A factory that moves parts in plastic totes needs a low, driverless carrier to take them between work stations. It follows a floor tape and must also move sideways into stations where there is no room to turn. Staff walk the same aisles, so it must sense people, stop gently on contact, and have a stop control within reach from every side. With a flat battery, two people must be able to push it away. Batteries must be exchangeable with the load in place.

It is a middle-priced machine, built to order. It works indoors on dry, level concrete.

| Item | Target or limit |
|---|---|
| Volume | 30 a year |
| Payload | 300 kg |
| Totes | at least three, 325 × 503 × 273 mm |
| Clear load area | at least 850 × 900 mm |
| Load surface | at most 450 mm above the floor |
| Overall length | at most 2,300 mm |
| Empty mass | at most 400 kg |
| Speed | 42 m/min lengthwise, 15 m/min sideways |
| Contact at either end, at 15 m/min | stops before the contact device is fully pressed; push at most 250 N |
| Floor dips and bumps | 10 mm |
| Duty | 8 h shift |
| Supply | 24 V DC, 900 W |
| Safety | ISO 3691-4 |

Existing equipment to fit:

| Item | Interface |
|---|---|
| Floor tape | magnetic, 30 mm wide |
| Station side guides | 1,300 mm apart, faces 20 to 70 mm above the floor |
| Charging stations | contactless; pad centre 183 mm high and 430 mm left of the vehicle's middle, seen from in front; the pad can overhang a low front edge; optical data link beside it |

**Design reasoning**

## What the floor and the load ask

I allow 305 kg for the vehicle with empty totes, so it weighs 605 kg loaded. Rolling drag at 2% is 605 × 9.81 × 0.02 = 119 N. Accelerating at 0.5 m/s² adds 303 N. The drive must give about 420 N, and the brakes must stop 605 kg within a short bumper stroke. Left and right below are as seen from in front.

## Moving sideways without turning

| Option | Result |
|---|---|
| Two fixed driven wheels | Simple, but cannot move sideways |
| Four roller-rimmed (mecanum) wheels | Move sideways, but each carries a quarter of 605 kg on small rollers over floor joints; costly |
| Two swivelling units, two driven wheels each, plus four castors | Chosen |

The units stand 700 mm apart on the centre line. Each swivels 105° either way: 90° for sideways travel and 15° for correction. A steering motor would need its own drive and height. The wheels' speed difference does the job: 213 N at each wheel, 300 mm apart, gives 64 N·m. An encoder reads the angle.

The castors carry the load. If the frame rocks onto two of them, each takes (5,935 − 1,776) / 2 = 2,080 N, against a rating of 350 kg.

## Two motors in a narrow unit

A 200 W gear motor is 172 mm long, and the unit is 180 mm wide inside. Two motors cannot lie end to end on the axle line. One therefore lies ahead of the axles and one behind, each driving its wheel by chain.

- Ratio: 20 in the gearhead × 21/14 in the chain = 30.
- Torque: 0.64 × 30 × 0.85 = 16 N·m a wheel, or 853 N from four 150 mm wheels.
- Speed: 3,000 / 30 = 100 rpm, or 47 m/min.

If a unit bottoms and takes half the vehicle, each wheel carries 1,484 N. Its centre is 58 mm outside the outer bearing, so from this load alone the 20 mm axle sees 86 N·m and about 110 MPa.

## Keeping the wheels pressed down

Rigidly mounted drive wheels would lose grip in a dip. Each unit slides on two 20 mm posts, with 15 mm of travel either way. A spring with 5 mm wire, 40 mm mean diameter and 7 coils gives 13.9 N/mm. Squeezed 32 mm, it presses with 444 N. Four give 1,776 N, which at a grip of 0.5 holds 888 N.

The drive's pull acts at the floor, below the posts' bushes, and tries to jam them. With bushes 104 mm apart, a unit's 427 N loads them with 427 × (292 + 189) / 104 = 1,975 N. At a friction of 0.12 they resist with 237 N, against about 890 N from the springs.

One long M10 bolt a unit draws the springs in at assembly and limits the droop. Its nut, turned through a hole in the deck, lifts the wheels 15 mm so that a dead vehicle rolls on its castors. If it is loaded and rocks onto two of them, each then takes 5,935 / 2 = 2,968 N, just above the 2,943 N of a 300 kg castor. So the castors are a 350 kg type (3,434 N). This holds for a centred load; how far off centre it may stand has to be worked out.

## Fitting the batteries under a low deck

Batteries above the units would raise the deck by their 212 mm. They lie end to end across the middle instead. The units sweep a radius of 192 mm, which leaves 316 mm between them; the tray is 238 mm wide. It slides out to the right, under the deck.

The frame has two portals that stand on the castors. A lower ring hangs from their posts, 50 mm above the floor, and carries batteries, bumpers and electrics. If all 3,000 N acts at the middle of one cross rail, 790 mm between its castors, the 50 × 2.3 tube sees 593 N·m / 6,350 mm³ = 93 MPa.

## Touching gently, then stopping

Each bumper has 50 mm of stroke on two sprung rods. The push rises from 54 to 190 N. At 15 m/min the vehicle uses 5 mm to open the switches, 11 mm in 45 ms of relay and brake delay, and 0.25² × 605 / (2 × 850) = 22 mm to brake: 38 mm in all. With both units in 10 mm dips, the springs alone hold 610 N, and the total is 47 mm.

From 42 m/min braking alone takes 174 mm, so area sensors must see 400 mm clear ahead. The flanks have sensors but no bumper. Two stop buttons stand on opposite corners of the deck. A two-channel relay drops both contactors and the brakes.

## Pieces for thirty vehicles a year

Sawing, laser cutting, bending and turning need no dedicated moulds or dies at this volume.

| Pieces | Material | Process and what it asks |
|---|---|---|
| Frame tubes | S235 | Sawn and welded; most hole patterns drilled after welding |
| Pads, unit frames, carriers, top plates | S235 | Laser cut, some bent; precise seats bored afterwards |
| Deck, control box, chain guards | DC01 sheet | Laser cut, bent where needed; pressed-in nuts where the sheet is too thin to tap |
| Axle housings, sleeves, swivel blocks | Aluminium 6061-T6 | Turned, with shoulders; ring grooves where bearings are held |
| Axles, swivel shafts, guide posts | C45 | Turned, seats ground |
| Bumper bars | Aluminium 6063-T6 | Sawn angle |
| Tape sensor brackets | Stainless 304 | Laser cut and bent; leaves the tape's field alone |
| Charging head body | Phenolic laminate | Milled; does not conduct |

Motors, wheels, chains, castors, bearings, batteries, sensors and control devices are bought.

## Cables through a turning joint

Two 12 mm motor cables and two 4.5 mm sensor leads hang loose in each hollow swivel shaft, inside 32 mm plastic liners. Each has at least 700 mm to twist in, so 105° is 150° a metre. The motor cables end in plugs behind the control box, so a unit can come out with them.

## Building and servicing it

1. Weld and coat the frame; set its rivet nuts.
2. Bolt on castors and bench-built drive units from below.
3. Fit the bumpers and slide in the wired battery tray.
4. Fit rectifier, charging head, control box and obstacle sensors.
5. Fit corner stops, guide rollers and flank sensors, then deck and stop buttons.

For a battery change, the plug and two bolts release the tray. The control box's hood lifts off after its plugs are pulled through a hatch.

## Check against the brief

| Target | Verdict |
|---|---|
| Payload 300 kg | Met by calculation for a centred load; 93 MPa in the cross rail, where S235 yields at 235 |
| Totes, load area | Met: three totes; 976 × 1,000 mm clear |
| Load surface | Met: 395 mm; the corner stop buttons reach 482 mm |
| Length | Met: 2,043 mm with the aerial |
| Mass | 300 kg estimated; to be weighed |
| Speeds | Met: 47 m/min available; sideways limited to 15 |
| End contact | To be tested: by calculation 47 mm of 50 at worst, and 190 N from the springs; missed: bumpers that bear a person, as a bent one can jam |
| Dips and bumps | 15 mm of drive travel; castors to be tested |
| 8 h shift | 250 W average, an estimate, uses 2,000 of 2,880 Wh; to be tested |
| 24 V, 900 W | Met on the level: 420 N at 0.7 m/s is 294 W at the wheels, or 346 W at the motors; with 120 W for the controls, 434 W are left for losses. All motors at peak torque would draw 64 A, or 1,536 W, so the drivers' current limits must be set to keep within 900 W |
| Side guides | Met: 1,292 mm over the rollers, which lie 33 to 53 mm above the floor |
| Tape and charging station | Positions met; reading and power transfer to be tested; missed: the charging cut-out |
| Pushing when dead | 119 N on the level; to be tested |
| Battery change under load | Met: the tray slides out below the deck, 331 mm high under stringers at 340 mm; a trolley to take its 68 kg of batteries isn't in the model yet |
| Sensing people, stop control | Sensors on all four sides, to be tested; a stop button at each end and flank; missed: a stop on contact at the flanks |
| ISO 3691-4 | To be assessed |
| Middle price, 30 a year | Not costed |

Weak spots, accepted unless a change is named:

- Another 40 kg would bring the worst bumper stop to 49 mm.
- Sideways travel relies on sensors alone. Each flank needs a pressure-sensitive edge on the two-channel relay, above the 70 mm station guides and clear of the battery tray's way and the flank sensors' view. Its depth for a 47 mm stop before the guide rollers touch, and the room for it in the stations, have to be worked out.
- The four castors have no springs, so one may lift on an uneven floor.
- The flexible aerial stands 17 mm ahead of the bumper.
- The bumper bar is too light to serve as a step. Staff may still stand on it and bend it until it jams, so each bar carries two no-step marks, and the instructions have it pressed in by hand at both ends before every shift to show that it slides and stops the vehicle. The hazard stays open: the bar, its knuckles and rods must be made strong enough to bear a person.
- If the charge regulator fails, its protective thyristor reaches an estimated 119 °C of its permitted 125 °C. A temperature switch on its heat spreader must end charging over the optical link; its setting has to be worked out. The main switch cuts that link but not the charging, so the station must also stop when the link falls silent; to be checked.

To the buyer: the model that follows still lacks the flank edges, the charging cut-out and bumpers that bear a person. All three protect people, so the vehicle can't be released without them.

design.py (build123d, millimetres) builds the pieces and their assembly, and ends with product, the parts list, where each made piece names the folder of its shop programs. Its other words: bodies: what moves as one, the first standing still; joins: how the copies of a body hold; joints: a tree, each at 0 in the pose drawn; stops: copies that meet at the end of a range; couples: gears, screws, belts and cables; followers: pushed along until they touch; rolls: how it runs on the floor; springs: their two ends; cables: drawn only; order: each copy with the way it comes from, and how far; show: about six seconds of the product at work; along: threaded on before the wire is fixed; carries: the load of its use; yearly: how many are made in a year; spec: the ratings, loads, sizes and flows of such a product; drives: what moves each axis; tools: tool points with their payload. Part 1 of 5:

FILE: design.py
"""Low-profile tape-guided carrier: welded frame, two sprung swivelling drive units, four castors, contactless charging."""
import math
from contextlib import contextmanager

from build123d import *

RIGHT, LEFT, AFT, FORE, UP, DOWN = (1, 0, 0), (-1, 0, 0), (0, 1, 0), (0, -1, 0), (0, 0, 1), (0, 0, -1)
SIDES = (-1, 1)
CLEAR = {3: 3.4, 4: 4.5, 5: 5.5, 6: 6.6, 8: 9, 10: 11, 12: 13}  # clearance holes
PITCH = {3: 0.5, 4: 0.7, 5: 0.8, 6: 1, 8: 1.25, 10: 1.5, 12: 1.75}  # coarse threads
EAR_T, COUNTERBORE_FLOOR = 3, 6  # under the screws of bought cases
LEAD_IN, BUSH_SUNK, BUSH_TIGHT = 0.5, 1, 0.04  # chamfer on turned edges; bushes lie below the faces that serve as stops, and are oversize in H7 seats
RIVET_NUTS = {4: (6, 7, 8.7, 4.5), 5: (7, 8, 9.8, 5.5), 6: (9, 10, 11.2, 6.5), 8: (11, 12, 12.9, 8)}  # hole, countersunk head, length as set, thread
CLINCH_NUTS = {4: (5.4, 7.9), 5: (6.4, 8.7)}  # hole, body
WEDGE_WASHERS, LARGE_WASHER = {6: (6.5, 10.8, 1.8), 8: (8.7, 13.5, 2.5)}, (8.4, 24, 2)  # DIN 25201 and ISO 7093

# Frame
WIDTH, LENGTH, GROUND_GAP, FRAME_TOP = 1200, 1700, 50, 390
TUBE, WALL, LIGHT_WALL = 50, 3.2, 2.3  # JIS square tube
RAIL_X, MEMBER_Y = (WIDTH - TUBE) / 2, (LENGTH - TUBE) / 2
RAIL_Z, RAIL_TOP = GROUND_GAP + TUBE / 2, GROUND_GAP + TUBE
TOP_Z, UNDER_TOP = FRAME_TOP - TUBE / 2, FRAME_TOP - TUBE
INNER_POST_Y, OUTER_POST_Y = 350, 605
PORTAL_Y, PORTAL_FACE = (INNER_POST_Y + OUTER_POST_Y) / 2, OUTER_POST_Y + TUBE / 2
PORTAL_SPAN = OUTER_POST_Y - INNER_POST_Y
COVER_HOLES_Z = (185, 255)  # for side covers, on the posts
STRINGERS_X, STRINGER_SCREWS, BATTERY_MEMBER_Y = (140, 440), 300, 70
BRIDGE, BRIDGE_Z = (STRINGERS_X[1] - STRINGERS_X[0] - TUBE, 30, 4), 345  # carries the cables over the battery tray's way
EARTH_FACE, EARTH_TOP = (200, 68), (-238, -839)  # earthing screws on the front member
LIFT_PAD, LIFT_PAD_Y = (36, 100, 8), 260
PLUG_T = 8  # welded flush into the rail's end
DECK_T, DECK_EDGE, DECK_WAIST = 2, 6, 980
DECK_TOP = FRAME_TOP + DECK_T
DECK_SCREW_X, DECK_SCREW_OFFSET = 520, 7
DECK_CABLE_HOLE, JACK_ACCESS = (-395, -548), 26  # the second takes a socket for the jacking nuts
MAT_X, MAT_Y, MAT_T = (-488, 488), (-480, 596), 3
MAT_NOTCH = (370, 520)  # leaves the deck bare under the rear stop button

# Corner stops and guide rollers
STOP_X, STOP_BLOCK, BUFFER_Z, BUFFER_D, BUFFER_L, BUFFER_FLOOR = 565, (40, 130, 40), 122, 36, 30, 10
STOP_BOLTS_Y, STOP_THREAD = (755, 803), 18
CORNER_PLATE_W, CORNER_PLATE_T, CORNER_PLATE_LOW = 68, 6, 22
ROLLER_MID_Y, ROLLER_PITCH, ROLLER_OUT, ROLLER_D, ROLLER_W = 774, 104, 30, 32, 20
ROLLER_BRACKET, ROLLER_BRACKET_T, ROLLER_BRACKET_R, ROLLER_BRACKET_Z = (42, 138, 37), 4, 12, 55  # the rollers stand 4 proud of it
ROLLER_SCREW_PITCH, ROLLER_SCREW_Z = 52, 80

# Castors, on pedestals under the portals
CASTOR_X = 395
CASTOR_D, CASTOR_W, CASTOR_H, CASTOR_TRAIL = 160, 40, 195, 55
CASTOR_PLATE, CASTOR_HOLES = (110, 140, 4), (80, 105)
CASTOR_PAD, PEDESTAL_FLANGE, PEDESTAL_BOLTS = (140, 280, 8), (124, 150, 10), CASTOR_HOLES  # a key reaches the castor's screws through the flange's holes
PEDESTAL_TUBE, PEDESTAL_FOOT_T = (100, 50), 8
PEDESTAL_TOP = UNDER_TOP - CASTOR_PAD[2]
PEDESTAL_L = PEDESTAL_TOP - PEDESTAL_FLANGE[2] - PEDESTAL_FOOT_T - CASTOR_H

# Bumpers; lengths along a rod count outward from the end member's face
ROD_X, ROD_D, BUMPER_STROKE = 294, 16, 50
GUIDE_D, GUIDE_FLANGE, GUIDE_FLANGE_T, GUIDE_L = 35, 46, 6, 85
GUIDE_SPRING_SEAT, GUIDE_BUSH = -34, (16, 18, 15)
ROD_OUT, GUIDE_HOLE = GUIDE_FLANGE_T + BUMPER_STROKE, GUIDE_D + 0.5
KNUCKLE_L, KNUCKLE_PIN, KNUCKLE_FLAT, KNUCKLE_TOP, KNUCKLE_FLAT_FROM = 78, 60, 4, 10, 26
BUMPER_SPRING = dict(wire=2.2, outer=28, active_coils=10, free_length=110, fitted_length=ROD_OUT - GUIDE_SPRING_SEAT)
BAR_L, BAR_W, BAR_H, BAR_T, BAR_FACE = 1200, 50, 32, 3, 135
BAR_TOP, BAR_SLOT = RAIL_Z - KNUCKLE_FLAT, 6  # one pivot slides, so that a knock at an end can skew the bar
NOSE_DEPTH, NOSE_WALL, NOSE_ACCESS, NOSE_SCREWS_X = 28, 4, 11, (-570, -190, 190, 570)
NO_STEP, NO_STEP_X = (120, 40, 0.5), 200  # signs on the bar's top, between the knuckles
SWITCH_BRACKET_T, SWITCH_SHELF, SWITCH_SETTING = 3, (32, 72), 3
DOG_D, DOG_L, DOG_RAMP, DOG_ANGLE = 28, 55, 10, 30  # its cone forces the contacts open in the first 5 mm of the stroke
SWITCH, SWITCH_HOLES, SWITCH_GLAND, SWITCH_ROLLER, SWITCH_TRAVEL = ((12, 55), 18, 30), (28, 20), (45, 10), 10, 5  # from the roller's axis
SWITCH_X, SWITCH_Z = 15, 1 - GUIDE_L - DOG_L  # at rest the roller is just free of the cone

# Drive unit; heights count from the floor
UNIT_Y, WHEEL_D, WHEEL_W, TRACK, TREAD_T = 350, 150, 40, 300, 8
AXLE_Z, AXLE_D = WHEEL_D / 2, 20
U_X, U_Y, U_LOW, U_TOP, U_T, U_CABLE_HOLE = 96, 145, 24, 138, 6, 56
AXLE_BEARING, SWIVEL_BEARING, SWIVEL_SHOULDER = (20, 47, 14), (50, 80, 16), 58  # 6204 and 6010
HOUSING_D, HOUSING_L, HOUSING_FLANGE, HOUSING_FLANGE_T, HOUSING_PCD = 58, 65, 92, 8, 73
AXLE_BEARINGS_AT = (-61, -11)  # these and the next count outward from the U-frame's side
AXLE_CLIP_AT = AXLE_BEARINGS_AT[1] + AXLE_BEARING[2]
SPROCKET_AT, SPROCKET_L, TOOTH_W, HUB_L, AXLE_KEY = 10, 14, 5.3, 36, (45, 6, 3.5)
HUB_AT, CHAIN_AT = SPROCKET_AT + SPROCKET_L, SPROCKET_AT + SPROCKET_L - TOOTH_W / 2
HUB_BOSS, HUB_BOSS_L, HUB_DISH = 36, TRACK / 2 - WHEEL_W / 2 - U_X - HUB_AT, 110
AXLE_KEY_AT, AXLE_END = 34, HUB_AT + HUB_L - 1
END_WASHER_D, END_WASHER_T = 32, 4
CHAIN_PITCH, CHAIN_ROLLER, CHAIN_LINKS, WHEEL_TEETH, MOTOR_TEETH, CHAIN_CENTRES = 9.525, 6.35, 40, 21, 14, 106.6  # ISO 606 06B-1
CHAIN_PIN, CHAIN_JOINT = (3.28, 13.5), 3.3  # the connecting link's clip faces the U-frame
MOTOR_SQUARE, MOTOR_L, MOTOR_OFFSET, MOTOR_HOLES, MOTOR_SHAFT, MOTOR_BOSS = 90, 172, 18, 73.5, 15, 34  # 90 mm gearhead, M8 on a 104 circle
WHEEL_SPROCKET, MOTOR_SPROCKET = (WHEEL_TEETH, AXLE_D, 43, 6, 12.8), (MOTOR_TEETH, MOTOR_SHAFT, 29, 5, 9.8)  # teeth, bore, hub, key and its top
MOTOR_SLIDE, MOTOR_BUSHING = 6, (18, 3, -83.5)  # its lead leaves through a bushing: diameter, height, place
GUARD_T, GUARD_X, GUARD_Y, GUARD_LOW, GUARD_SCREWS = 1.5, (58, 127.5), (-48, 144), 26, ((70, -25), (70, 95))
GUARD_END = (30, 3, U_TOP - GUARD_LOW)  # flat bar on the U-frame's side, which closes the guard's open end
TAPE_BRACKET_T, TAPE_BRACKET_W, TAPE_SCREWS, TAPE_SENSOR, TAPE_SENSOR_Z, TAPE_SENSOR_HOLES = 2, 110, ((-38, 130), (38, 130)), (170, 20, 30), 25, 80
TAPE_FACE, TAPE_CABLE_Z = U_Y + 7, U_TOP - U_T - 6
ROCK, PIN_Z, FOOT_D, FOOT_H, FOOT_FLATS, FOOT_GAP = 3, 152, 92, 24, 80, 2.4
FOOT_Z = U_TOP + FOOT_GAP
TRUNNION, TRUNNION_SCREWS, TRUNNION_BUSH, PIN_L, PIN_SUNK = (60, 20, 28), 44, (12, 14, 20), 25, 4
TRUNNION_Y = FOOT_FLATS / 2 + 0.5 + TRUNNION[1] / 2
SWIVEL, SHAFT_BORE, SHAFT_DRILL, SHAFT_TOP, SWIVEL_BEARINGS_Z = 105, 36, 34, 272, (178, 210)
LINER, LINER_FLANGE = (32, SHAFT_BORE, 26), (40, 2)  # keeps the cables off the steel at each mouth of the bore
LOCK_NUT, SWIVEL_NUT = (35, 44, 52, 8), (50, 60, 70, 11)  # KM7 and KM10: thread, face, outside, height
NUT_Z = SWIVEL_BEARINGS_Z[1] + SWIVEL_BEARING[2]
PULLEY_Z, PULLEY_L, PULLEY_SEAT, SECTOR_FLATS, SECTOR_PLAY = 238, 20, 45, 41, 0.4
SECTOR_Z, SECTOR_T, SECTOR_HUB, SECTOR_R, SECTOR_HALF = PULLEY_Z + PULLEY_L, 8, 64, 84, 30
BLOCK_D, BLOCK_LOW, BLOCK_FLANGE, BLOCK_FLANGE_T, BLOCK_PCD = 96, 170, 128, 8, 112
CARRIER_Z, CARRIER_T = 222, 8
CARRIER_TOP = CARRIER_Z + CARRIER_T
BELT_PITCH, BELT_TEETH, SWIVEL_TEETH, ENCODER_TEETH, ENCODER_Y, ENCODER_PCD = 3, 113, 72, 24, 94.7, 30  # HTD 3M
SWIVEL_PULLEY, ENCODER_PULLEY, PULLEY_SCREW_Z = (SWIVEL_TEETH, PULLEY_SEAT, 55), (ENCODER_TEETH, 6, 16), 16.3  # teeth, bore, hub
INDEX_Y, INDEX_TOP = -75, SECTOR_Z - 2
SWIVEL_STOP_R, STOP_PIN, STOP_SLEEVE = 76, (16, 44), (23, 24)  # both motors stalled press 1.3 kN on a pin, 95 MPa
SWIVEL_STOP_ANGLE = SWIVEL + SECTOR_HALF + math.degrees(math.asin(STOP_SLEEVE[0] / 2 / SWIVEL_STOP_R))
SWIVEL_STOPS = [(s * SWIVEL_STOP_R * math.sin(math.radians(SWIVEL_STOP_ANGLE)), -SWIVEL_STOP_R * math.cos(math.radians(SWIVEL_STOP_ANGLE))) for s in SIDES]
SPRING_TRAVEL, GUIDE_POST_X, GUIDE_POST_D, SLEEVE_BUSH = 15, 112, 20, (20, 23, 15)
POST_FLANGE, POST_FLANGE_T, POST_PCD, POST_SPIGOT, POST_PLAY, SPIGOT_PLAY = 56, 8, 44, 7, 0.06, 0.02  # the flange stays shut to 280 N m, a skid asks 133
SLEEVE_D, SLEEVE_Z, SLEEVE_FLANGE, SLEEVE_FLANGE_T, SLEEVE_PCD = 32, (180, 301), 60, 8, 47
JACK_Y, JACK_L, JACK_HOLE = -106, 150, 12  # an M10 bolt draws the springs in, ends the droop and, run down, lifts the wheels off the floor
UNIT_PAD, TOP_PLATE, UNIT_BOLTS = (410, 40, 8), (400, 176, 8), (370, 140)  # a socket reaches the bolts from below, outside the wheels
TOP_PLATE_Z = UNDER_TOP - UNIT_PAD[2] - TOP_PLATE[2]
UNIT_SPRING = dict(wire=5, outer=45, active_coils=7, free_length=110, fitted_length=TOP_PLATE_Z - POST_FLANGE_T - CARRIER_TOP - SLEEVE_FLANGE_T)

# Batteries
BATTERY, BATTERIES_X, BATTERY_POSTS, BATTERY_POST_H, LUG_T, LUG_L = (410, 175, 212), (-200, 211), (175, -50), 4, 2.5, 34  # 12 V 120 Ah, M8 terminals
TRAY_T, TRAY_X, TRAY_H, TRAY_FLANGE, TRAY_PLAY = 2.5, (-434, 548), 28, 26, 3  # it slides out over the right rail, with both batteries
TRAY_SCREW_X, SLIDE_TAPE, TRAY_GUIDE, TRAY_HANDLE, TRAY_HANDLE_X, TRAY_GRIP = 525, (38, 0.5), (4, 30), (170, 165, 4), 470, (110, 32, 65)
TRAY_Z, TRAY_L = RAIL_TOP + SLIDE_TAPE[1], TRAY_X[1] - TRAY_X[0]
BATTERY_Z = TRAY_Z + TRAY_T
BATTERY_TOP = BATTERY_Z + BATTERY[2]
STRAP_W, STRAP_T, STRAP_SCREW_Y, STRAP_PAD = 40, 2, 106, (150, 4)  # 6 mm of foam, squeezed by a third
TERMINAL_FUSE, TERMINAL_FUSE_OUT, TERMINAL_STUD = (22, 10), 45, 13  # it hangs beyond the battery's end
BATTERY_STOP = (28, 120, 30)
BATTERY_SOCKET, BATTERY_PLUG_L, BATTERY_SOCKET_Z, BATTERY_SOCKET_HOLES, BATTERY_POLES = (21, 47, 64), 48, 237, (40, 34), 20
BATTERY_ENDS = [(s, x + s * (BATTERY[0] / 2 + 0.5)) for s, x in zip(SIDES, BATTERIES_X)]
MARKER_X, MARKER, MARKER_HOLES = 300, (70, 30, 22), 50

# Control box; x counts from its left side, z from its floor, y back from its face
BOX_AT, BOX_W, BOX_D, BOX_H, HOOD_T, CHASSIS_T = (-247, -830, 110), 790, 200, 280, 1.5, 2
BOX_WALL = BOX_D - CHASSIS_T
BOX_FEET, BOX_FOOT = ((30, 17), (460, 17), (760, 17)), (50, 26, 10)
BOX_HANGERS = [(x, TOP_Z - BOX_AT[2]) for x in (110, 420, 740)]
HOOD_FRONT_SCREWS, HOOD_TOP_SCREWS = ((27, 11), (BOX_W - 27, 11)), ((24, 184), (BOX_W - 24, 184))
HATCH_AT, HATCH, HATCH_OPENING, HATCH_HOLES = (BOX_W / 2, 95), (694, 158, HOOD_T), (650, 114), (672, 136)  # the hood's plugs are pulled through it
BOX_FLOAT, KEY_AT = 4, (60, 235)  # slots at feet and hangers; the brake release's key switch, on the right side
HORN_HOLES, HORN_HOLE_D, ARCH = [(y, 240) for y in (62, 102, 142)], 22, (60, 50, 112)
START_AT, START_TRAVEL, METER_AT, METER, BREAKER_AT, BREAKER = (54, 220), 4, (146, 199), (85, 75, 18), (57, 135), (50, 52)
BREAKER_SCREWS = [(BREAKER_AT[0] + s * 13, 93) for s in SIDES]
LEGENDS, LEGEND = ((60, 256), (151, 255)), (38, 13, 1)
DISPLAY_AT, DISPLAY, DISPLAY_HOLES, AERIAL_AT, AERIAL_L = (703, 178), (133, 125, 6), (121, 90), (678, 89), 200
NOSE_CABLES_AT, NOSE_TAB, NOSE_NOTCH = (235, 50), (44, 72), 28  # a tab of the chassis holds their grommet, and the hood lifts off it
DIN_Z, DIN_X, LOW_Z, LOW_X = 195, (10, 570), 55, (110, 215)  # two EN 60715 rails, 35 x 7.5
DIN_SCREW_IN = 8
HORN_X, TERMINALS_X, CONTROLLER_X, SAFETY_X, PANEL_SOCKET_X, MODEM_X, BREAKER_SOCKET_X, BUSBAR_X = 42, 142, 295, 392, 432, 457, 482, 528
FUSES_X, CONVERTER_X = 140, 180  # on the low rail
WAYS, WAY_PITCH, ENTRY_Z, SCANNER_WAY = 22, 7, 115, 7
BOARD_AT, BOARD, BOARD_HOLES, STANDOFF_L = (305, 70), (140, 90, 1.6), (130, 80), 10
BOARD_HOLE_D, BOARD_R = 3.2, 2
BOARD_PLUGS = {"supply": (-48, 36), "inputs": (32, 36), "lamps": (-32, -36), "brakes": (32, -36), "interlock": (0, -24), "release": (60, -24)}
CONTACTORS_X, CONTACTOR_Z, CONTACTOR_HOLES, FUSE_AT, FUSE_HOLES = (412, 470), 55, 72, (528, 60), 90
DRIVERS_X, DRIVER_Z, DRIVER, DRIVER_HOLES = (590, 645, 700, 755), 95, (45, 140, 95), 156
MOTOR_ENTRY_Z, POWER_ENTRY, POWER_ENTRY_D = 205, (528, 142), 40
MOTOR_SOCKET, MOTOR_PLUG, MOTOR_PLUG_OUTLET = (20, 12, 23, 20), (28, 6, 46), (32, 40)  # M20 in the wall, M23 for the plug, and their lengths; the angled plug

# Signal tower and obstacle sensors; y counts from the front member's face, z up from the member
SENSOR_BASE, SENSOR_BASE_IN, SENSOR_BASE_BOLTS = (250, 99, 5), 24, ((-68, 13), (68, 13))
TOWER_Y, TOWER_D, TOWER_TIERS = -47, 50, (58, 45, 48, 13)
STAND_X, STAND_Y, STAND_H, STAND_T = (-98, 48), (-74, -20), 108, 5
STAND_SCREWS, TOWER_HOLES = ((-78, -62), (-78, -32)), 30
SCANNER, SCANNER_Y, SCANNER_Z = (124, 42, 58), -80, 55  # its face stays 12 behind the bumper's nose at full stroke
CRADLE_T, CRADLE_Y, CRADLE_H, CRADLE_SCREWS, SCANNER_SCREW = 2, (-82, -30), 46, ((-40, -44), (40, -44)), (-72, 40)
SIDE_SENSOR_Y, SIDE_SENSOR, SIDE_SENSOR_HOLES = 190, (34, 50, 45), 38

# Charging head, optical link and rectifier
HEAD_AT, HEAD = (-430, -830, 183), (165, 130, 25)
HEAD_BOLTS, HEAD_COUNTERBORE, HEAD_PIN_HOLES = (125, 90), (26, 9), (80, 102)
COIL, CORE_W, CORE_LEGS, CORE_YOKE, CORE_PLAY = (127, 52, 12), 82, ((-35, 12), (0, 22), (35, 12)), 8, 0.3
HEAD_GLAND_X, HEAD_BACK_T, HEAD_BACK_D = -52, 5, 50
HEAD_CLAMPS_X, HEAD_CLAMP_Y = (-45, 45), -772
HOLDER_T, HOLDER_W, HOLDER_FRONT, HOLDER_SCREWS = 4, 150, -790, [(x, z) for x in (-5, 50) for z in (-38, 35)]
UPRIGHT_Y, UPRIGHT_X, UPRIGHT_H, UPRIGHT_T, STAND_BASE_T, UPRIGHT_HOLE = -680, (-530, -256), 132, 6, 4, (-69, 119)
STAND_BASE_TOP = RAIL_TOP + STAND_BASE_T
STAND_BOLTS = ((-575, -698), (-460, -835), (-272, -822))
OPTIC_AT, OPTIC, OPTIC_BRACKET_T, OPTIC_FOOT_SCREWS = (-528, -800, 155), (28, 50, 56), 2, ((-528, -760), (-528, -742))
RECTIFIER_X, RECTIFIER_Y, RECTIFIER_H, RECTIFIER_T = (-590, -467), (-290, 120), 270, 1.5
RECTIFIER_Z = RAIL_TOP + BOX_FOOT[2]
RECTIFIER_WINDOW_Y, RECTIFIER_WINDOW_Z, RECTIFIER_SCREW_X = (-190, 110), (8, 256), -525
CAPACITORS, CHOKE_AT, CHOKE_STUDS = ((-535, 308), (-535, 232)), (-540, 153), 50
RECTIFIER_BOARD_AT, RECTIFIER_BOARD, RECTIFIER_BOARD_HOLES = (-80, 290), (150, 90, 1.6), (140, 80)
REGULATOR_AT, REGULATOR, REGULATOR_HOLES = (-90, 175), (120, 80, 40), 134
RECTIFIER_ENTRY, RECTIFIER_FRONT_ENTRY = (-262, 263), (-535, 200)
RECTIFIER_BACK_SCREWS, RECTIFIER_INNER_Y = ((-481, 135), (-481, 355)), RECTIFIER_Y[1] - RECTIFIER_T - CHASSIS_T
RECTIFIER_PLUGS = {"coil": (62, 0), "output": (-62, 0)}
SPREADER, SPREADER_HOLES = (180, 70, 3), (110, 56)  # behind the board, bedded in thermal paste; it passes the thyristor's heat to the back plate
THYRISTOR_AT, THYRISTOR_ACCESS, THYRISTOR_LEGS, THYRISTOR_LEG_HOLE = (-29, 0), 9, (21, 5.45), 1.5  # TOP3 case: its screw's place on the board, its legs' distance and pitch
RECTIFIER_HANGERS, RECTIFIER_FLANGE = ((-160, 358), (80, 358)), 78  # the back plate is screwed to the left stringer, and stands on both feet

# Stop buttons, radio receiver, totes
STOP_BOX_AT, STOP_BOX, STOP_BOX_HOLES, STOP_TRAVEL = (-512, -568), (100, 64, 35), ((-24, 22), (24, 22)), 5  # a second stands on the opposite corner, so that each end and flank has one
RADIO_X, RADIO_Z, RADIO_SCREWS = -573, (269, 318, 377), ((7, 329), (0, 261))
POST_TIES_Z, RAIL_TIE_Y, TIE_MOUNTS_X, TIE_MOUNT_Z = (174, 311), -178, (-504, -327), 354
TIE_BASE, TIE_BASES = (20, 20, 4), [(-567 + 85 * k, -613) for k in range(4)]
LANES_X, MOTOR_LANES_X, BRIDGE_LANE_X, CLAMP_H = (-284, 243), (308, 482), 392, 15  # middles of the cables' clamps
CABLE_CLAMPS = {70: [(LANES_X[0], s * INNER_POST_Y) for s in SIDES], 30: [(x, -INNER_POST_Y) for x in (LANES_X[1], *MOTOR_LANES_X)] + [(LANES_X[1], INNER_POST_Y)]}  # width: places under the top frame
TOTE, TOTE_RIB, TOTE_WALL = (325, 503, 273), 14, 2.5
TOTES = ((-320, -170, 0), (-342, 348, 3.5), (46, -183, 6))  # x, y, turn
GROMMETS = {"Grommet 10": (10, 7, 1.5, 14, 2), "Sensor grommet": (12, 8, 2, 16, 2), "Grommet 20": (20, 15, 2, 25, 2),
            "Deck grommet": (20, 15, 2, 25, 2), "Grommet 30": (30, 24, 1.5, 37, 2.2), "Grommet 40": (POWER_ENTRY_D, 32, 2, 48, 2.2)}  # hole, bore, panel, flange and its thickness


# ---------------------------------------------------------------- features

def seat(point, way=UP):
    """A place whose z points the given way."""
    return Location(Plane(point, x_dir=AFT if abs(way[0]) > 0.9 else RIGHT, z_dir=way))


def opposite(way):
    return tuple(-v for v in way)


def grid(a, b):
    """The corners of a hole pattern a by b."""
    return [(s * a / 2, t * b / 2) for s in SIDES for t in SIDES]


def six(a, b):
    """The same, with two more in the middle of the long sides."""
    return grid(a, b) + [(0, t * b / 2) for t in SIDES]


def ring_of(pcd, count, first=0):
    """Points on a pitch circle."""
    return [(pcd / 2 * math.cos(a), pcd / 2 * math.sin(a)) for a in (math.radians(first + 360 * k / count) for k in range(count))]


def on_z(points, z):
    return [(x, y, z) for x, y in points]


def on_y(points, y):
    return [(x, y, z) for x, z in points]


def on_x(points, x):
    return [(x, y, z) for y, z in points]


def about(centre, points):
    return [(centre[0] + u, centre[1] + v) for u, v in points]


def diagonal(points):
    """The points, and the same half a turn round."""
    return [(s * x, s * y) for s in (1, -1) for x, y in points]


def span(size, middle=0):
    return middle - size / 2, middle + size / 2


def bosses(d, points, way, length, mode=Mode.ADD):
    with Locations(*[seat(p, way) for p in points]):
        Cylinder(d / 2, length, align=(Align.CENTER, Align.CENTER, Align.MIN), mode=mode)


def holes(d, points, way, depth):
    bosses(d, points, way, depth, Mode.SUBTRACT)


def blind_thread(d, point, way, depth):
    """A tapped hole, with the tap drill three pitches deeper."""
    core, deep = d - PITCH[d], depth + 3 * PITCH[d]
    holes(d, [point], way, depth)
    holes(core, [point], way, deep)
    with Locations(seat(point, way) * Pos(0, 0, deep)):
        Cone(core / 2, 0, 0.3 * core, align=(Align.CENTER, Align.CENTER, Align.MIN), mode=Mode.SUBTRACT)


def block(x, y, z, r=0, along=Axis.Z, mode=Mode.ADD):
    """A box between limits, its edges along one axis rounded."""
    body = Solid.make_box(*(abs(b - a) for a, b in (x, y, z)), Plane((min(x), min(y), min(z))))
    add(body.fillet(r, body.edges().filter_by(along)) if r else body, mode=mode)


def cut(x, y, z, r=0, along=Axis.Z):
    block(x, y, z, r, along, Mode.SUBTRACT)


def slots(width, travel, points, plane, depth, turn=0):
    with BuildSketch(plane) as sketch:
        with Locations(*points):
            SlotCenterToCenter(travel, width, rotation=turn)
    extrude(sketch.sketch, depth, dir=plane.z_dir, mode=Mode.SUBTRACT)


def plate(corners, t, plane=Plane.XY, r=0):
    """A flat outline, t thick along the plane's normal."""
    with BuildSketch(plane) as sketch:
        Polygon(*corners, align=None)
        if r:
            fillet(sketch.vertices(), r)
    extrude(sketch.sketch, t, dir=plane.z_dir)


def folded(line, t, plane, limits):
    """Sheet whose one face follows the line, with the metal on its left; square bends, inside radius t; between limits along the plane's normal."""
    points = [Vector(p) for p in line]
    lefts = [Vector(a.Y - b.Y, b.X - a.X).normalized() * t for a, b in zip(points, points[1:])]
    others = [p + shift for p, shift in zip(points, [lefts[0], *(a + b for a, b in zip(lefts, lefts[1:])), lefts[-1]])]
    with BuildSketch(plane.offset(limits[0])) as section:
        Polygon(*[(p.X, p.Y) for p in points + others[::-1]], align=None)
        for k in range(1, len(points) - 1):
            turns_left = lefts[k - 1].cross(lefts[k]).Z > 0
            for corner, radius in ((others[k], t if turns_left else 2 * t), (points[k], 2 * t if turns_left else t)):
                fillet(section.vertices().sort_by_distance(corner)[0], radius)
    extrude(section.sketch, limits[1] - limits[0], dir=plane.z_dir)


ACROSS_Y = Plane((0, 0, 0), x_dir=RIGHT, z_dir=FORE)  # sketch in x and z; its normal is -y


def along_y(low, high):
    """Limits in y, as ACROSS_Y counts them."""
    return -high, -low


def contour(steps, inside=False):
    """(diameter, z) corners of a turned outline or bore, given as its first z and (diameter, up to z) steps, with lead-ins on the edges."""
    z, *rest = steps
    sign, corners = (-1 if inside else 1), []
    for k, (d, to) in enumerate(rest):
        before, after = (sign * (d - rest[n][0]) if 0 <= n < len(rest) else 9 for n in (k - 1, k + 1))
        small = d - sign * 2 * LEAD_IN
        corners += [(small, z), (d, z + LEAD_IN)] if before >= 2 * LEAD_IN else [(d, z)]
        corners += [(d, to - LEAD_IN), (small, to)] if after >= 2 * LEAD_IN else [(d, to)]
        z = to
    return corners


def turned(outside, bore=None):
    """Revolves an outline and its bore about z."""
    outer = contour(outside)
    inner = contour(bore, True) if bore else [(0, outer[0][1]), (0, outer[-1][1])]
    revolved([(d / 2, z) for d, z in dict.fromkeys(outer + inner[::-1])])


def revolved(corners, mode=Mode.ADD):
    with BuildSketch(Plane.XZ) as section:
        Polygon(*corners, align=None)
    revolve(section.sketch, Axis.Z, mode=mode)


def groove(d, across, z, width):
    """A ring groove from diameter d to the diameter across."""
    revolved([(d / 2, z), (across / 2, z), (across / 2, z + width), (d / 2, z + width)], Mode.SUBTRACT)


def hexagon(flats, z, height, mode=Mode.ADD):
    with BuildSketch(Plane.XY.offset(z)) as sketch:
        RegularPolygon(flats / 2, 6, major_radius=False)
    extrude(sketch.sketch, height, mode=mode)


def tube(length, wall, size=(TUBE, TUBE), mitred=False):
    """Hollow section along x, about the origin; mitred ends shorten its +y side."""
    with BuildSketch(Plane.YZ) as section:
        RectangleRounded(*size, 2 * wall)
        RectangleRounded(size[0] - 2 * wall, size[1] - 2 * wall, wall, mode=Mode.SUBTRACT)
    extrude(section.sketch, length / 2, both=True)
    for s in SIDES if mitred else ():
        split(bisect_by=Plane((s * (length - TUBE) / 2, 0, 0), z_dir=(s, 1, 0)), keep=Keep.BOTTOM)


def wall_holes(d, points, way):
    """Holes through the near wall of a frame tube."""
    holes(d, points, way, 2 * WALL)


def rivet_holes(piece):
    """Countersunk, so that the nuts lie flush."""
    for d, points, way in RIVETED[piece]:
        hole, head = RIVET_NUTS[d][:2]
        wall_holes(hole, points, opposite(way))
        with Locations(*[seat(p, opposite(way)) for p in points]):
            Cone(head / 2, hole / 2, (head - hole) / 2, align=(Align.CENTER, Align.CENTER, Align.MIN), mode=Mode.SUBTRACT)


def clinch_holes(piece, t):
    for d, points, way in CLINCHED[piece]:
        holes(CLINCH_NUTS[d][0], points, opposite(way), t)


# ---------------------------------------------------------------- frame

POST_L, POST_Z = UNDER_TOP - RAIL_TOP, (UNDER_TOP + RAIL_TOP) / 2
WALL_SCREWS = {
    "rail": [(x, z) for (left, right), z in ((DIN_X, DIN_Z), (LOW_X, LOW_Z)) for x in (left + DIN_SCREW_IN, right - DIN_SCREW_IN)],
    "contactor": [(x, z) for x in CONTACTORS_X for z in span(CONTACTOR_HOLES, CONTACTOR_Z)],
    "fuse": [(FUSE_AT[0], z) for z in span(FUSE_HOLES, FUSE_AT[1])],
    "driver": [(x, z) for x in DRIVERS_X for z in span(DRIVER_HOLES, DRIVER_Z)]}
REGULATOR_SCREWS = [(y, REGULATOR_AT[1]) for y in span(REGULATOR_HOLES, REGULATOR_AT[0])]
SPREADER_SCREWS = grid(*SPREADER_HOLES) + [THYRISTOR_AT]
SPREADER_NUTS = [(RECTIFIER_BOARD_AT[0] - u, RECTIFIER_BOARD_AT[1] + v) for u, v in SPREADER_SCREWS]
BASE_NUTS = [(x, y - TUBE / 2) for x, y in SENSOR_BASE_BOLTS]
DECK_NUTS = (5, [(s * DECK_SCREW_X, -DECK_SCREW_OFFSET, TUBE / 2) for s in SIDES], UP)
STRINGER_NUTS = (5, [(x, 0, TUBE / 2) for x in span(STRINGER_SCREWS)], UP)
HATCH_SCREWS = about(HATCH_AT, six(*HATCH_HOLES))
RIVETED = {  # the rivet nuts of each tube: thread, places on its face, and the way that face looks; drilled from jigs in the welded frame
    "Side rail": [(8, [(s * y, STOP_X - RAIL_X, TUBE / 2) for s in SIDES for y in STOP_BOLTS_Y], UP),
                  (6, [(s * y, TUBE / 2, ROLLER_SCREW_Z - RAIL_Z) for s in SIDES for y in span(ROLLER_SCREW_PITCH, ROLLER_MID_Y)], AFT),
                  (6, [(STAND_BOLTS[0][1], 0, TUBE / 2)], UP),
                  (4, [(y, 0, TUBE / 2) for y in span(SIDE_SENSOR_HOLES, SIDE_SENSOR_Y)], UP)],
    "Front member": [(6, on_z(BASE_NUTS + about((0, MEMBER_Y), [*about(BOX_AT, BOX_FEET), *STAND_BOLTS[1:]]), TUBE / 2), UP),
                     (5, [(EARTH_FACE[0], -TUBE / 2, EARTH_FACE[1] - RAIL_Z)], FORE), (4, on_z(about((0, MEMBER_Y), [EARTH_TOP]), TUBE / 2), UP)],
    "Rear member": [(6, on_z(BASE_NUTS, TUBE / 2), UP)],
    "Battery member": [(5, [(RECTIFIER_SCREW_X, 0, TUBE / 2)], UP), (8, [(TRAY_SCREW_X, 0, TUBE / 2)], UP), (4, [(x, 0, -TUBE / 2) for x in span(MARKER_HOLES, MARKER_X)], DOWN)],
    "Post": [],
    "Corner post": [(4, [(z - POST_Z, -TUBE / 2, -RAIL_X - RADIO_X - x) for x, z in RADIO_SCREWS], FORE)],
    "Cross rail": [DECK_NUTS],
    "Front cross rail": [DECK_NUTS, (5, [(BOX_AT[0] + x, -TUBE / 2, 0) for x, _ in BOX_HANGERS], FORE)],
    "Stringer": [STRINGER_NUTS],
    "Left stringer": [STRINGER_NUTS, (5, [(y, TUBE / 2, z - TOP_Z) for y, z in RECTIFIER_HANGERS], AFT)]}
CLINCHED = {  # the same for the self-clinching nuts of each sheet
    "Deck": [(4, on_z(diagonal(about(STOP_BOX_AT, STOP_BOX_HOLES)), 0), DOWN)],
    "Battery tray": [(5, [(x, s * STRAP_SCREW_Y, TRAY_H - TRAY_T) for x in BATTERIES_X for s in SIDES], DOWN)],
    "Hood": [(4, on_z(HATCH_SCREWS, BOX_H - HOOD_T), DOWN)],
    "Chassis": [(4, on_y(HOOD_FRONT_SCREWS, HOOD_T + CHASSIS_T), AFT), (4, on_z(HOOD_TOP_SCREWS, BOX_H - HOOD_T - CHASSIS_T), DOWN),
                (4, on_y([p for points in WALL_SCREWS.values() for p in points], BOX_D), AFT)],
    "Rectifier back": [(4, on_x(REGULATOR_SCREWS + SPREADER_NUTS, RECTIFIER_X[1] + CHASSIS_T), RIGHT), (4, on_y(RECTIFIER_BACK_SCREWS, RECTIFIER_INNER_Y), FORE),
                       (4, on_y(RECTIFIER_BACK_SCREWS, RECTIFIER_Y[0] + RECTIFIER_T + CHASSIS_T), AFT)]}


def riveted_tube(piece, *sizes, **words):
    with BuildPart() as length:
        tube(*sizes, **words)
        rivet_holes(piece)
    return length.part


def make_side_rail():
    """As the left rail, its length along x; +y is outboard."""
    return riveted_tube("Side rail", LENGTH, WALL)


def end_member(piece):
    with BuildPart() as member:
        tube(WIDTH - 2 * TUBE, WALL)
        holes(GUIDE_HOLE, [(s * ROD_X, -TUBE / 2, 0) for s in SIDES], AFT, TUBE)
        rivet_holes(piece)
    return member.part


def make_front_member():
    return end_member("Front member")


def make_rear_member():
    return end_member("Rear member")


def make_battery_member():
    return riveted_tube("Battery member", WIDTH - 2 * TUBE, LIGHT_WALL)


def make_rail_plug():
    with BuildPart() as plug:
        block(span(TUBE - 2 * WALL - 0.4), span(TUBE - 2 * WALL - 0.4), (0, PLUG_T), WALL)
        holes(8, [(RAIL_X - STOP_X, 0, 0)], UP, PLUG_T)
    return plug.part


def post(piece):
    """Its length along x; +z is outboard and -y, on the left side, forward."""
    with BuildPart() as upright:
        tube(POST_L, LIGHT_WALL)
        wall_holes(4, [(z - POST_Z, 0, TUBE / 2) for z in COVER_HOLES_Z], DOWN)
        rivet_holes(piece)
    return upright.part


def make_post():
    return post("Post")


def make_corner_post():
    return post("Corner post")


def make_cross_rail():
    return riveted_tube("Cross rail", WIDTH, LIGHT_WALL, mitred=True)


def make_front_cross_rail():
    return riveted_tube("Front cross rail", WIDTH, LIGHT_WALL, mitred=True)


def plain_tube(*sizes, **words):
    with BuildPart() as length:
        tube(*sizes, **words)
    return length.part


def make_top_rail():
    return plain_tube(PORTAL_SPAN + TUBE, LIGHT_WALL, mitred=True)


def make_stringer():
    return riveted_tube("Stringer", 2 * INNER_POST_Y - TUBE, LIGHT_WALL)


def make_left_stringer():
    return riveted_tube("Left stringer", 2 * INNER_POST_Y - TUBE, LIGHT_WALL)


def make_short_stringer():
    return plain_tube(PORTAL_SPAN - TUBE, LIGHT_WALL)


def flat_plate(size, d=0, points=(), r=4):
    with BuildPart() as flat:
        block(span(size[0]), span(size[1]), (0, size[2]), r)
        if points:
            holes(d, on_z(points, 0), UP, size[2])
    return flat.part


def make_lifting_pad():
    return flat_plate(LIFT_PAD)


def make_cable_bridge():
    return flat_plate(BRIDGE, r=0)


def make_tray_guide():
    return flat_plate((TRAY_L, *TRAY_GUIDE), r=0)


def make_castor_pad():
    return flat_plate(CASTOR_PAD, CLEAR[10], grid(*PEDESTAL_BOLTS))


def make_unit_pad():
    return flat_plate(UNIT_PAD, 8, [(x, 0) for x in span(UNIT_BOLTS[0])])


MAT_SCREWS = [p for x in STRINGERS_X for p in grid(2 * x, STRINGER_SCREWS)]
JACKS = [(0, t * (UNIT_Y - JACK_Y)) for t in SIDES]
DECK_SCREWS = MAT_SCREWS + [(s * DECK_SCREW_X, t * y) for s in SIDES for t in SIDES for y in (INNER_POST_Y - DECK_SCREW_OFFSET, OUTER_POST_Y + DECK_SCREW_OFFSET)]


def make_deck():
    x, y, waist, wing = WIDTH / 2 - DECK_EDGE, PORTAL_FACE - DECK_EDGE, DECK_WAIST / 2, INNER_POST_Y - TUBE / 2 + DECK_EDGE
    half = [(x, -y), (x, -wing), (waist, -wing), (waist, wing), (x, wing), (x, y)]
    with BuildPart() as deck:
        plate(half + [(-u, -v) for u, v in half], DECK_T, r=6)
        holes(CLEAR[6], on_z(DECK_SCREWS, 0), UP, DECK_T)  # wide, for M5 screws in a welded frame
        holes(JACK_ACCESS, on_z(JACKS, 0), UP, DECK_T)
        clinch_holes("Deck", DECK_T)
        holes(20, on_z(diagonal([DECK_CABLE_HOLE]), 0), UP, DECK_T)
    return deck.part


def make_deck_mat():
    (left, right), (front, rear), (x, y) = MAT_X, MAT_Y, MAT_NOTCH
    with BuildPart() as mat:
        plate([(left, front), (right, front), (right, y), (x, y), (x, rear), (left, rear)], MAT_T, r=10)
        holes(14, on_z(MAT_SCREWS, 0), UP, MAT_T)
        holes(JACK_ACCESS, on_z(JACKS, 0), UP, MAT_T)
    return mat.part


TRAY_SCREWS = [(TRAY_SCREW_X, s * BATTERY_MEMBER_Y) for s in SIDES]
BATTERY_SOCKET_SCREWS = [(BATTERY_SOCKET_HOLES[0], z) for z in span(BATTERY_SOCKET_HOLES[1], BATTERY_SOCKET_Z)]


def make_battery_tray():
    y, top = BATTERY[1] / 2 + TRAY_PLAY + TRAY_T, TRAY_H - TRAY_T
    with BuildPart() as tray:
        folded([(-y - TRAY_FLANGE, top), (-y, top), (-y, 0), (y, 0), (y, top), (y + TRAY_FLANGE, top)], TRAY_T, Plane.YZ, TRAY_X)
        clinch_holes("Battery tray", TRAY_T)
        holes(CLEAR[10], on_z(TRAY_SCREWS, 0), UP, TRAY_T)  # wide, for M8 flange bolts
        for x in BATTERIES_X:
            cut(span(BATTERY[0] - 90, x), span(60), (0, TRAY_T), 15)
    return tray.part


def make_battery_stop():
    foot, w, h = BATTERY_STOP
    with BuildPart() as stop:
        folded([(0, h), (0, 0), (foot, 0)], TRAY_T, ACROSS_Y, span(w))
    return stop.part


def make_tray_handle():
    """Stands across the tray and carries the battery socket; y counts up from the tray's floor."""
    (w, h, t), (grip_l, grip_w, grip_y) = TRAY_HANDLE, TRAY_GRIP
    with BuildPart() as handle:
        block(span(w), (0, h), (0, t))
        fillet(handle.edges().filter_by(Axis.Z).group_by(Axis.Y)[-1], 12)
        slots(grip_w, grip_l - grip_w, [(0, grip_y)], Plane.XY, t)
        holes(4, [(y, z - BATTERY_Z, 0) for y, z in BATTERY_SOCKET_SCREWS], UP, t)
    return handle.part


def make_slide_tape():
    return flat_plate((TRAY_L, *SLIDE_TAPE), 14, [(TRAY_SCREW_X - sum(TRAY_X) / 2, 0)], 0)


STRAP = (BATTERY[1] / 2 + TRAY_PLAY, BATTERY_TOP + STRAP_PAD[1] - TRAY_Z - TRAY_H, STRAP_SCREW_Y + 10)  # half its inside width, its inside height, half its length


def make_battery_strap():
    y, top, end = STRAP
    with BuildPart() as strap:
        folded([(-end, 0), (-y, 0), (-y, top), (y, top), (y, 0), (end, 0)], STRAP_T, Plane.YZ, span(STRAP_W))
        holes(CLEAR[5], [(0, s * STRAP_SCREW_Y, 0) for s in SIDES], UP, STRAP_T)
    return strap.part


# ---------------------------------------------------------------- corners and castor pedestals

def make_corner_plate():
    """z counts from the floor; the rail's end is at y = 0."""
    w, neck = CORNER_PLATE_W / 2, STOP_BLOCK[0] / 2
    with BuildPart() as corner:
        with BuildSketch(ACROSS_Y) as outline:
            with BuildLine():
                Polyline((-neck, BUFFER_Z), (-neck, RAIL_TOP + 14), (-w, RAIL_TOP - 2), (-w, CORNER_PLATE_LOW), (w, CORNER_PLATE_LOW), (w, RAIL_TOP - 2), (neck, RAIL_TOP + 14), (neck, BUFFER_Z))
                CenterArc((0, BUFFER_Z), neck, 0, 180)
            make_face()
            fillet(outline.vertices().group_by(Axis.Y)[0], 6)
            with Locations((0, RAIL_Z), (0, BUFFER_Z)):
                Circle(CLEAR[8] / 2, mode=Mode.SUBTRACT)
        extrude(amount=CORNER_PLATE_T, dir=FORE)
    return corner.part


def make_stop_block():
    w, length, h = STOP_BLOCK
    with BuildPart() as stop:
        block(span(w), (0, length), (0, h))
        holes(CLEAR[8], [(0, LENGTH / 2 - y, h) for y in STOP_BOLTS_Y], DOWN, h)
        blind_thread(8, (0, 0, BUFFER_Z - RAIL_TOP), AFT, STOP_THREAD)
    return stop.part


def make_roller_bracket():
    """The rail's side is at x = 0."""
    out, length, h = ROLLER_BRACKET
    with BuildPart() as bracket:
        folded([(-out, 0), (0, 0), (0, h)], ROLLER_BRACKET_T, ACROSS_Y, span(length))
        fillet(bracket.edges().filter_by(Axis.Z).group_by(Axis.X)[0], ROLLER_BRACKET_R)
        holes(12.5, [(-ROLLER_OUT, y, 0) for y in span(ROLLER_PITCH)], UP, ROLLER_BRACKET_T)
        holes(CLEAR[6], [(0, y, ROLLER_SCREW_Z - ROLLER_BRACKET_Z) for y in span(ROLLER_SCREW_PITCH)], LEFT, ROLLER_BRACKET_T)
    return bracket.part


def make_pedestal_flange():
    with BuildPart() as flange:
        add(flat_plate(PEDESTAL_FLANGE, CLEAR[10], grid(*PEDESTAL_BOLTS)))
        holes(20, [(0, 0, 0)], UP, PEDESTAL_FLANGE[2])  # vents the column
    return flange.part


def make_pedestal_column():
    return plain_tube(PEDESTAL_L, WALL, PEDESTAL_TUBE)


def make_pedestal_foot():
    return flat_plate((CASTOR_PLATE[0] + 6, CASTOR_PLATE[1], PEDESTAL_FOOT_T), CLEAR[10], grid(*CASTOR_HOLES), 8)


# ---------------------------------------------------------------- bumper

GUIDE_THREAD, GUIDE_RELIEF = (-64, -47), (GUIDE_D - 2.4, 4)  # M35 x 1.5
GUIDE_OUTSIDE = (-GUIDE_L, (32, GUIDE_THREAD[0]), (GUIDE_D, 0), (GUIDE_FLANGE, GUIDE_FLANGE_T))
GUIDE_BORE = (-GUIDE_L, (GUIDE_BUSH[1], GUIDE_SPRING_SEAT), (30, GUIDE_FLANGE_T))
ROD_OUTSIDE, ROD_THREADS = (-GUIDE_L, (ROD_D - 0.04, ROD_OUT)), (16, 18)
KNUCKLE_STUD, KNUCKLE_RELIEF = 15, (7.7, 3)
KNUCKLE_OUTSIDE = (-KNUCKLE_STUD, (10, 0), (34, 5), (20, 42), (28, KNUCKLE_L))


def make_bumper_guide():
    with BuildPart() as guide:
        turned(GUIDE_OUTSIDE, GUIDE_BORE)
        groove(GUIDE_RELIEF[0], GUIDE_D + 1, GUIDE_THREAD[1], GUIDE_RELIEF[1])
    return guide.part


def make_bumper_rod():
    with BuildPart() as rod:
        turned(ROD_OUTSIDE)
        blind_thread(8, (0, 0, -GUIDE_L), UP, ROD_THREADS[0])
        blind_thread(10, (0, 0, ROD_OUT), DOWN, ROD_THREADS[1])
    return rod.part


def make_knuckle():
    """Screws into the rod; its collar seats the spring, its flat lies on the bar."""
    with BuildPart() as knuckle:
        turned(KNUCKLE_OUTSIDE)
        groove(KNUCKLE_RELIEF[0], 11, -KNUCKLE_RELIEF[1], KNUCKLE_RELIEF[1])
        cut(span(40), (-20, -KNUCKLE_FLAT), (KNUCKLE_FLAT_FROM, KNUCKLE_L))
        cut(span(40), (KNUCKLE_TOP, 20), (KNUCKLE_OUTSIDE[3][1], KNUCKLE_L))
        holes(CLEAR[8], [(0, KNUCKLE_TOP, KNUCKLE_PIN)], FORE, 20)
    return knuckle.part


def spring(outer, wire, fitted_length, **_):
    with BuildPart() as coil:
        bosses(outer, [(0, 0, 0)], UP, fitted_length)
        holes(outer - 2 * wire, [(0, 0, 0)], UP, fitted_length)
    return coil.part


def make_bumper_spring():
    return spring(**BUMPER_SPRING)


BAR_PIN_Y = BAR_FACE - ROD_OUT - KNUCKLE_PIN


def make_bumper_bar():
    """An angle, upside down; its outer corner is the x axis."""
    with BuildPart() as bar:
        plate([(0, 0), (BAR_W, 0), (BAR_W, BAR_T), (BAR_T, BAR_T), (BAR_T, BAR_H), (0, BAR_H)], BAR_L, Plane.YZ.offset(-BAR_L / 2))
        holes(CLEAR[8], [(-ROD_X, BAR_PIN_Y, 0)], UP, BAR_T)
        slots(CLEAR[8], BAR_SLOT, [(ROD_X, BAR_PIN_Y)], Plane.XY, BAR_T)
        holes(CLEAR[5], [(x, 0, BAR_H / 2) for x in NOSE_SCREWS_X], AFT, BAR_T)
    return bar.part


def nose_section():
    """A hollow D, its flat back at 0."""
    with BuildSketch() as section:
        for inset, mode in ((0, Mode.ADD), (NOSE_WALL, Mode.SUBTRACT)):
            r, flat = BAR_H / 2 - inset, NOSE_DEPTH - BAR_H / 2
            with BuildLine():
                Polyline((-flat, -r), (-inset, -r), (-inset, r), (-flat, r))
                CenterArc((-flat, 0), r, 90, 180)
            make_face(mode=mode)
    return section.sketch


def make_bumper_nose():
    with BuildPart() as nose:
        extrude(Plane.YZ * nose_section(), BAR_L / 2, both=True)
        holes(CLEAR[5], [(x, 0, 0) for x in NOSE_SCREWS_X], FORE, NOSE_WALL + 1)
        holes(NOSE_ACCESS, [(x, -NOSE_DEPTH, 0) for x in NOSE_SCREWS_X], AFT, NOSE_DEPTH / 2)
    return nose.part


SWITCH_SCREWS, SWITCH_SHELF_Y = [(SWITCH_X + SWITCH_HOLES[0], z) for z in span(SWITCH_HOLES[1], SWITCH_Z)], -SWITCH[1] / 2
DOG_OUTLINE = [(DOG_D - 2 * DOG_RAMP * math.tan(math.radians(DOG_ANGLE)), 0), (DOG_D, DOG_RAMP), (DOG_D, DOG_L - LEAD_IN), (DOG_D - 2 * LEAD_IN, DOG_L)]

def make_switch_bracket():
    """In the rod's coordinates: the guide's nut clamps it to the back of the member, and the switch lies on its shelf."""
    t, under = SWITCH_BRACKET_T, SWITCH_SHELF_Y - SWITCH_BRACKET_T
    with BuildPart() as bracket:
        folded([(24, -TUBE), (under, -TUBE), (under, SWITCH_Z - SWITCH[2] / 2 - 4)], t, Plane.YZ, SWITCH_SHELF)
        block((-26, SWITCH_SHELF[0] - t), span(48), (-TUBE - t, -TUBE))
        block((0, SWITCH_SHELF[0]), (0, 24), (-TUBE - t, -TUBE))
        holes(GUIDE_HOLE, [(0, 0, -TUBE)], DOWN, t)
        slots(CLEAR[4], SWITCH_SETTING, SWITCH_SCREWS, ACROSS_Y.offset(-SWITCH_SHELF_Y), t, 90)  # to set the switching point
    return bracket.part


def make_switch_dog():
    """A round cam; its wide end stops the rod against the guide."""
    with BuildPart() as dog:
        revolved([(0, 0), *[(d / 2, z) for d, z in DOG_OUTLINE], (0, DOG_L)])
        holes(CLEAR[8], [(0, 0, 0)], UP, DOG_L)
    return dog.part


# ---------------------------------------------------------------- drive unit

MOTOR_SCREWS = about((0, -MOTOR_OFFSET), grid(MOTOR_HOLES, MOTOR_HOLES))
HOUSING_SCREWS = ring_of(HOUSING_PCD, 4, 45)
TRUNNION_HOLES = [(x, s * TRUNNION_Y) for s in SIDES for x in span(TRUNNION_SCREWS)]


def make_u_frame():
    """z counts from the floor; the two sides are alike by half a turn."""
    with BuildPart() as frame:
        folded([(U_X, U_LOW), (U_X, U_TOP), (-U_X, U_TOP), (-U_X, U_LOW)], U_T, ACROSS_Y, span(2 * U_Y))
        holes(U_CABLE_HOLE, [(0, 0, U_TOP)], DOWN, U_T)
        holes(6, on_z(TRUNNION_HOLES, U_TOP), DOWN, U_T)
        for s in SIDES:
            side, inward = Plane((s * U_X, 0, AXLE_Z), x_dir=(0, s, 0), z_dir=(s, 0, 0)), (-s, 0, 0)
            holes(HOUSING_D + 0.4, [side.origin], inward, U_T)
            holes(6, [side.from_local_coords(p) for p in HOUSING_SCREWS], inward, U_T)
            slots(CLEAR[8], MOTOR_SLIDE, [(CHAIN_CENTRES + y, z) for z, y in MOTOR_SCREWS], side.offset(-U_T), U_T)
            slots(MOTOR_BOSS + 1, 60, [(CHAIN_CENTRES - MOTOR_SLIDE / 2 + 30, 0)], side.offset(-U_T), U_T)  # the motor slides in from the end
            holes(60, [side.from_local_coords((-92, 0))], inward, U_T)  # air for the other motor's brake
            holes(5, [(s * x, s * y, U_TOP) for x, y in GUARD_SCREWS + TAPE_SCREWS], DOWN, U_T)
    return frame.part


HOUSING_OUTSIDE = (-HOUSING_L, (HOUSING_D, 0), (HOUSING_FLANGE, HOUSING_FLANGE_T))
HOUSING_BORE = (-HOUSING_L, (41, AXLE_BEARINGS_AT[0]), (AXLE_BEARING[1], HOUSING_FLANGE_T))
AXLE_GROOVE, SWIVEL_GROOVE, SECTOR_GROOVE = (49.5, 1.85), (83.5, 2.65), (42.5, 1.85)  # DIN 472 and DIN 471
AXLE_SEATS = (AXLE_D + 0.01, AXLE_D - 0.02)  # ground: k5 under the bearings, g6 under sprocket and wheel
AXLE_OUTSIDE = (AXLE_BEARINGS_AT[0] - 1, (AXLE_SEATS[0], AXLE_BEARINGS_AT[0] + AXLE_BEARING[2]), (25, AXLE_BEARINGS_AT[1]), (AXLE_SEATS[0], AXLE_CLIP_AT), (AXLE_SEATS[1], AXLE_END))
AXLE_THREAD = 18
AXLE_SPACER = (0, (27, SPROCKET_AT - AXLE_CLIP_AT)), (0, (AXLE_D + 0.2, SPROCKET_AT - AXLE_CLIP_AT))
RIM_D, HUB_END = WHEEL_D - 2 * TREAD_T, HUB_BOSS_L + WHEEL_W
HUB_OUTSIDE, HUB_BORE, HUB_KEYWAY = (0, (HUB_BOSS, HUB_BOSS_L), (RIM_D, HUB_END)), (0, (AXLE_D, HUB_L), (HUB_DISH, HUB_END)), 12.8
TREAD_EDGE, COUNTERSINK = 3, 13.44  # the second for ISO 10642 M6: the heads lie flush, clear of the chain's connecting link


def make_axle_housing():
    with BuildPart() as housing:
        turned(HOUSING_OUTSIDE, HOUSING_BORE)
        groove(AXLE_GROOVE[0], AXLE_BEARING[1] - 1, AXLE_CLIP_AT, AXLE_GROOVE[1])
        with Locations(*on_z(HOUSING_SCREWS, HOUSING_FLANGE_T)):
            CounterSinkHole(CLEAR[6] / 2, COUNTERSINK / 2, HOUSING_FLANGE_T, 90)
    return housing.part


def make_axle():
    length, w, depth = AXLE_KEY
    with BuildPart() as axle:
        turned(AXLE_OUTSIDE)
        blind_thread(8, (0, 0, AXLE_END), DOWN, AXLE_THREAD)
        slots(w, length - w, [(0, AXLE_KEY_AT)], Plane.YZ.offset(AXLE_D / 2 - depth), depth, 90)  # DIN 6885 keyway
    return axle.part


def bush(outside, bore):
    with BuildPart() as ring:
        turned(outside, bore)
    return ring.part


def make_axle_spacer():
    return bush(*AXLE_SPACER)


def make_wheel_hub():
    with BuildPart() as hub:
        turned(HUB_OUTSIDE, HUB_BORE)
        cut((0, HUB_KEYWAY), span(AXLE_KEY[1]), (0, HUB_L))
    return hub.part


def make_wheel_tread():
    with BuildPart() as tread:
        bosses(WHEEL_D, [(0, 0, 0)], UP, WHEEL_W)
        fillet(tread.edges().filter_by(GeomType.CIRCLE), TREAD_EDGE)
        holes(RIM_D, [(0, 0, 0)], UP, WHEEL_W)
    return tread.part


def make_end_washer():
    with BuildPart() as washer:
        bosses(END_WASHER_D, [(0, 0, 0)], UP, END_WASHER_T)
        holes(CLEAR[8], [(0, 0, 0)], UP, END_WASHER_T)
    return washer.part


def make_guard_end():
    return flat_plate(GUARD_END, r=0)


def make_chain_guard():
    """A shallow box over the U-frame's side, slotted so that it slides off lengthwise behind the wheel; z counts from the floor."""
    (inner, outer), (front, rear), top, lip, relief = GUARD_X, GUARD_Y, U_TOP + GUARD_T, U_X + 2, 2 * GUARD_T + 0.5
    with BuildPart() as guard:
        folded([(lip, GUARD_LOW), (outer, GUARD_LOW), (outer, top), (inner, top)], GUARD_T, ACROSS_Y, along_y(front, rear - relief))
        folded([(outer, front), (outer, rear), (lip, rear)], GUARD_T, Plane.XY, (GUARD_LOW + relief, top - relief))
        slots(HUB_BOSS + 6, -2 * front, [(front, AXLE_Z)], Plane.YZ.offset(outer - GUARD_T), GUARD_T)
        holes(CLEAR[5], on_z(GUARD_SCREWS, U_TOP), UP, GUARD_T)
    return guard.part


TAPE_SENSOR_SCREWS = [(x, TAPE_SENSOR_Z + TAPE_SENSOR[2] / 2) for x in span(TAPE_SENSOR_HOLES)]


def make_tape_bracket():
    """Austenitic, so that it leaves the tape's field alone; z counts from the floor."""
    top = U_TOP + TAPE_BRACKET_T
    with BuildPart() as bracket:
        folded([(TAPE_FACE, TAPE_SENSOR_Z + 3), (TAPE_FACE, top), (TAPE_SCREWS[0][1] - 12, top)], TAPE_BRACKET_T, Plane.YZ, span(TAPE_BRACKET_W))
        holes(CLEAR[5], on_z(TAPE_SCREWS, U_TOP), UP, TAPE_BRACKET_T)
        holes(CLEAR[4], on_y(TAPE_SENSOR_SCREWS, TAPE_FACE), FORE, TAPE_BRACKET_T)
        holes(GROMMETS["Sensor grommet"][0], [(0, TAPE_FACE, TAPE_CABLE_Z)], FORE, TAPE_BRACKET_T)
    return bracket.part


def make_trunnion_block():
    length, w, h = TRUNNION
    with BuildPart() as trunnion:
        block(span(length), span(w), (0, h))
        holes(TRUNNION_BUSH[1], [(0, -w / 2, PIN_Z - U_TOP)], AFT, w)
        holes(CLEAR[6], [(x, 0, h) for x in span(TRUNNION_SCREWS)], DOWN, h)
    return trunnion.part


SHAFT_SEAT = SWIVEL_BEARING[0] - 0.01  # ground, g5
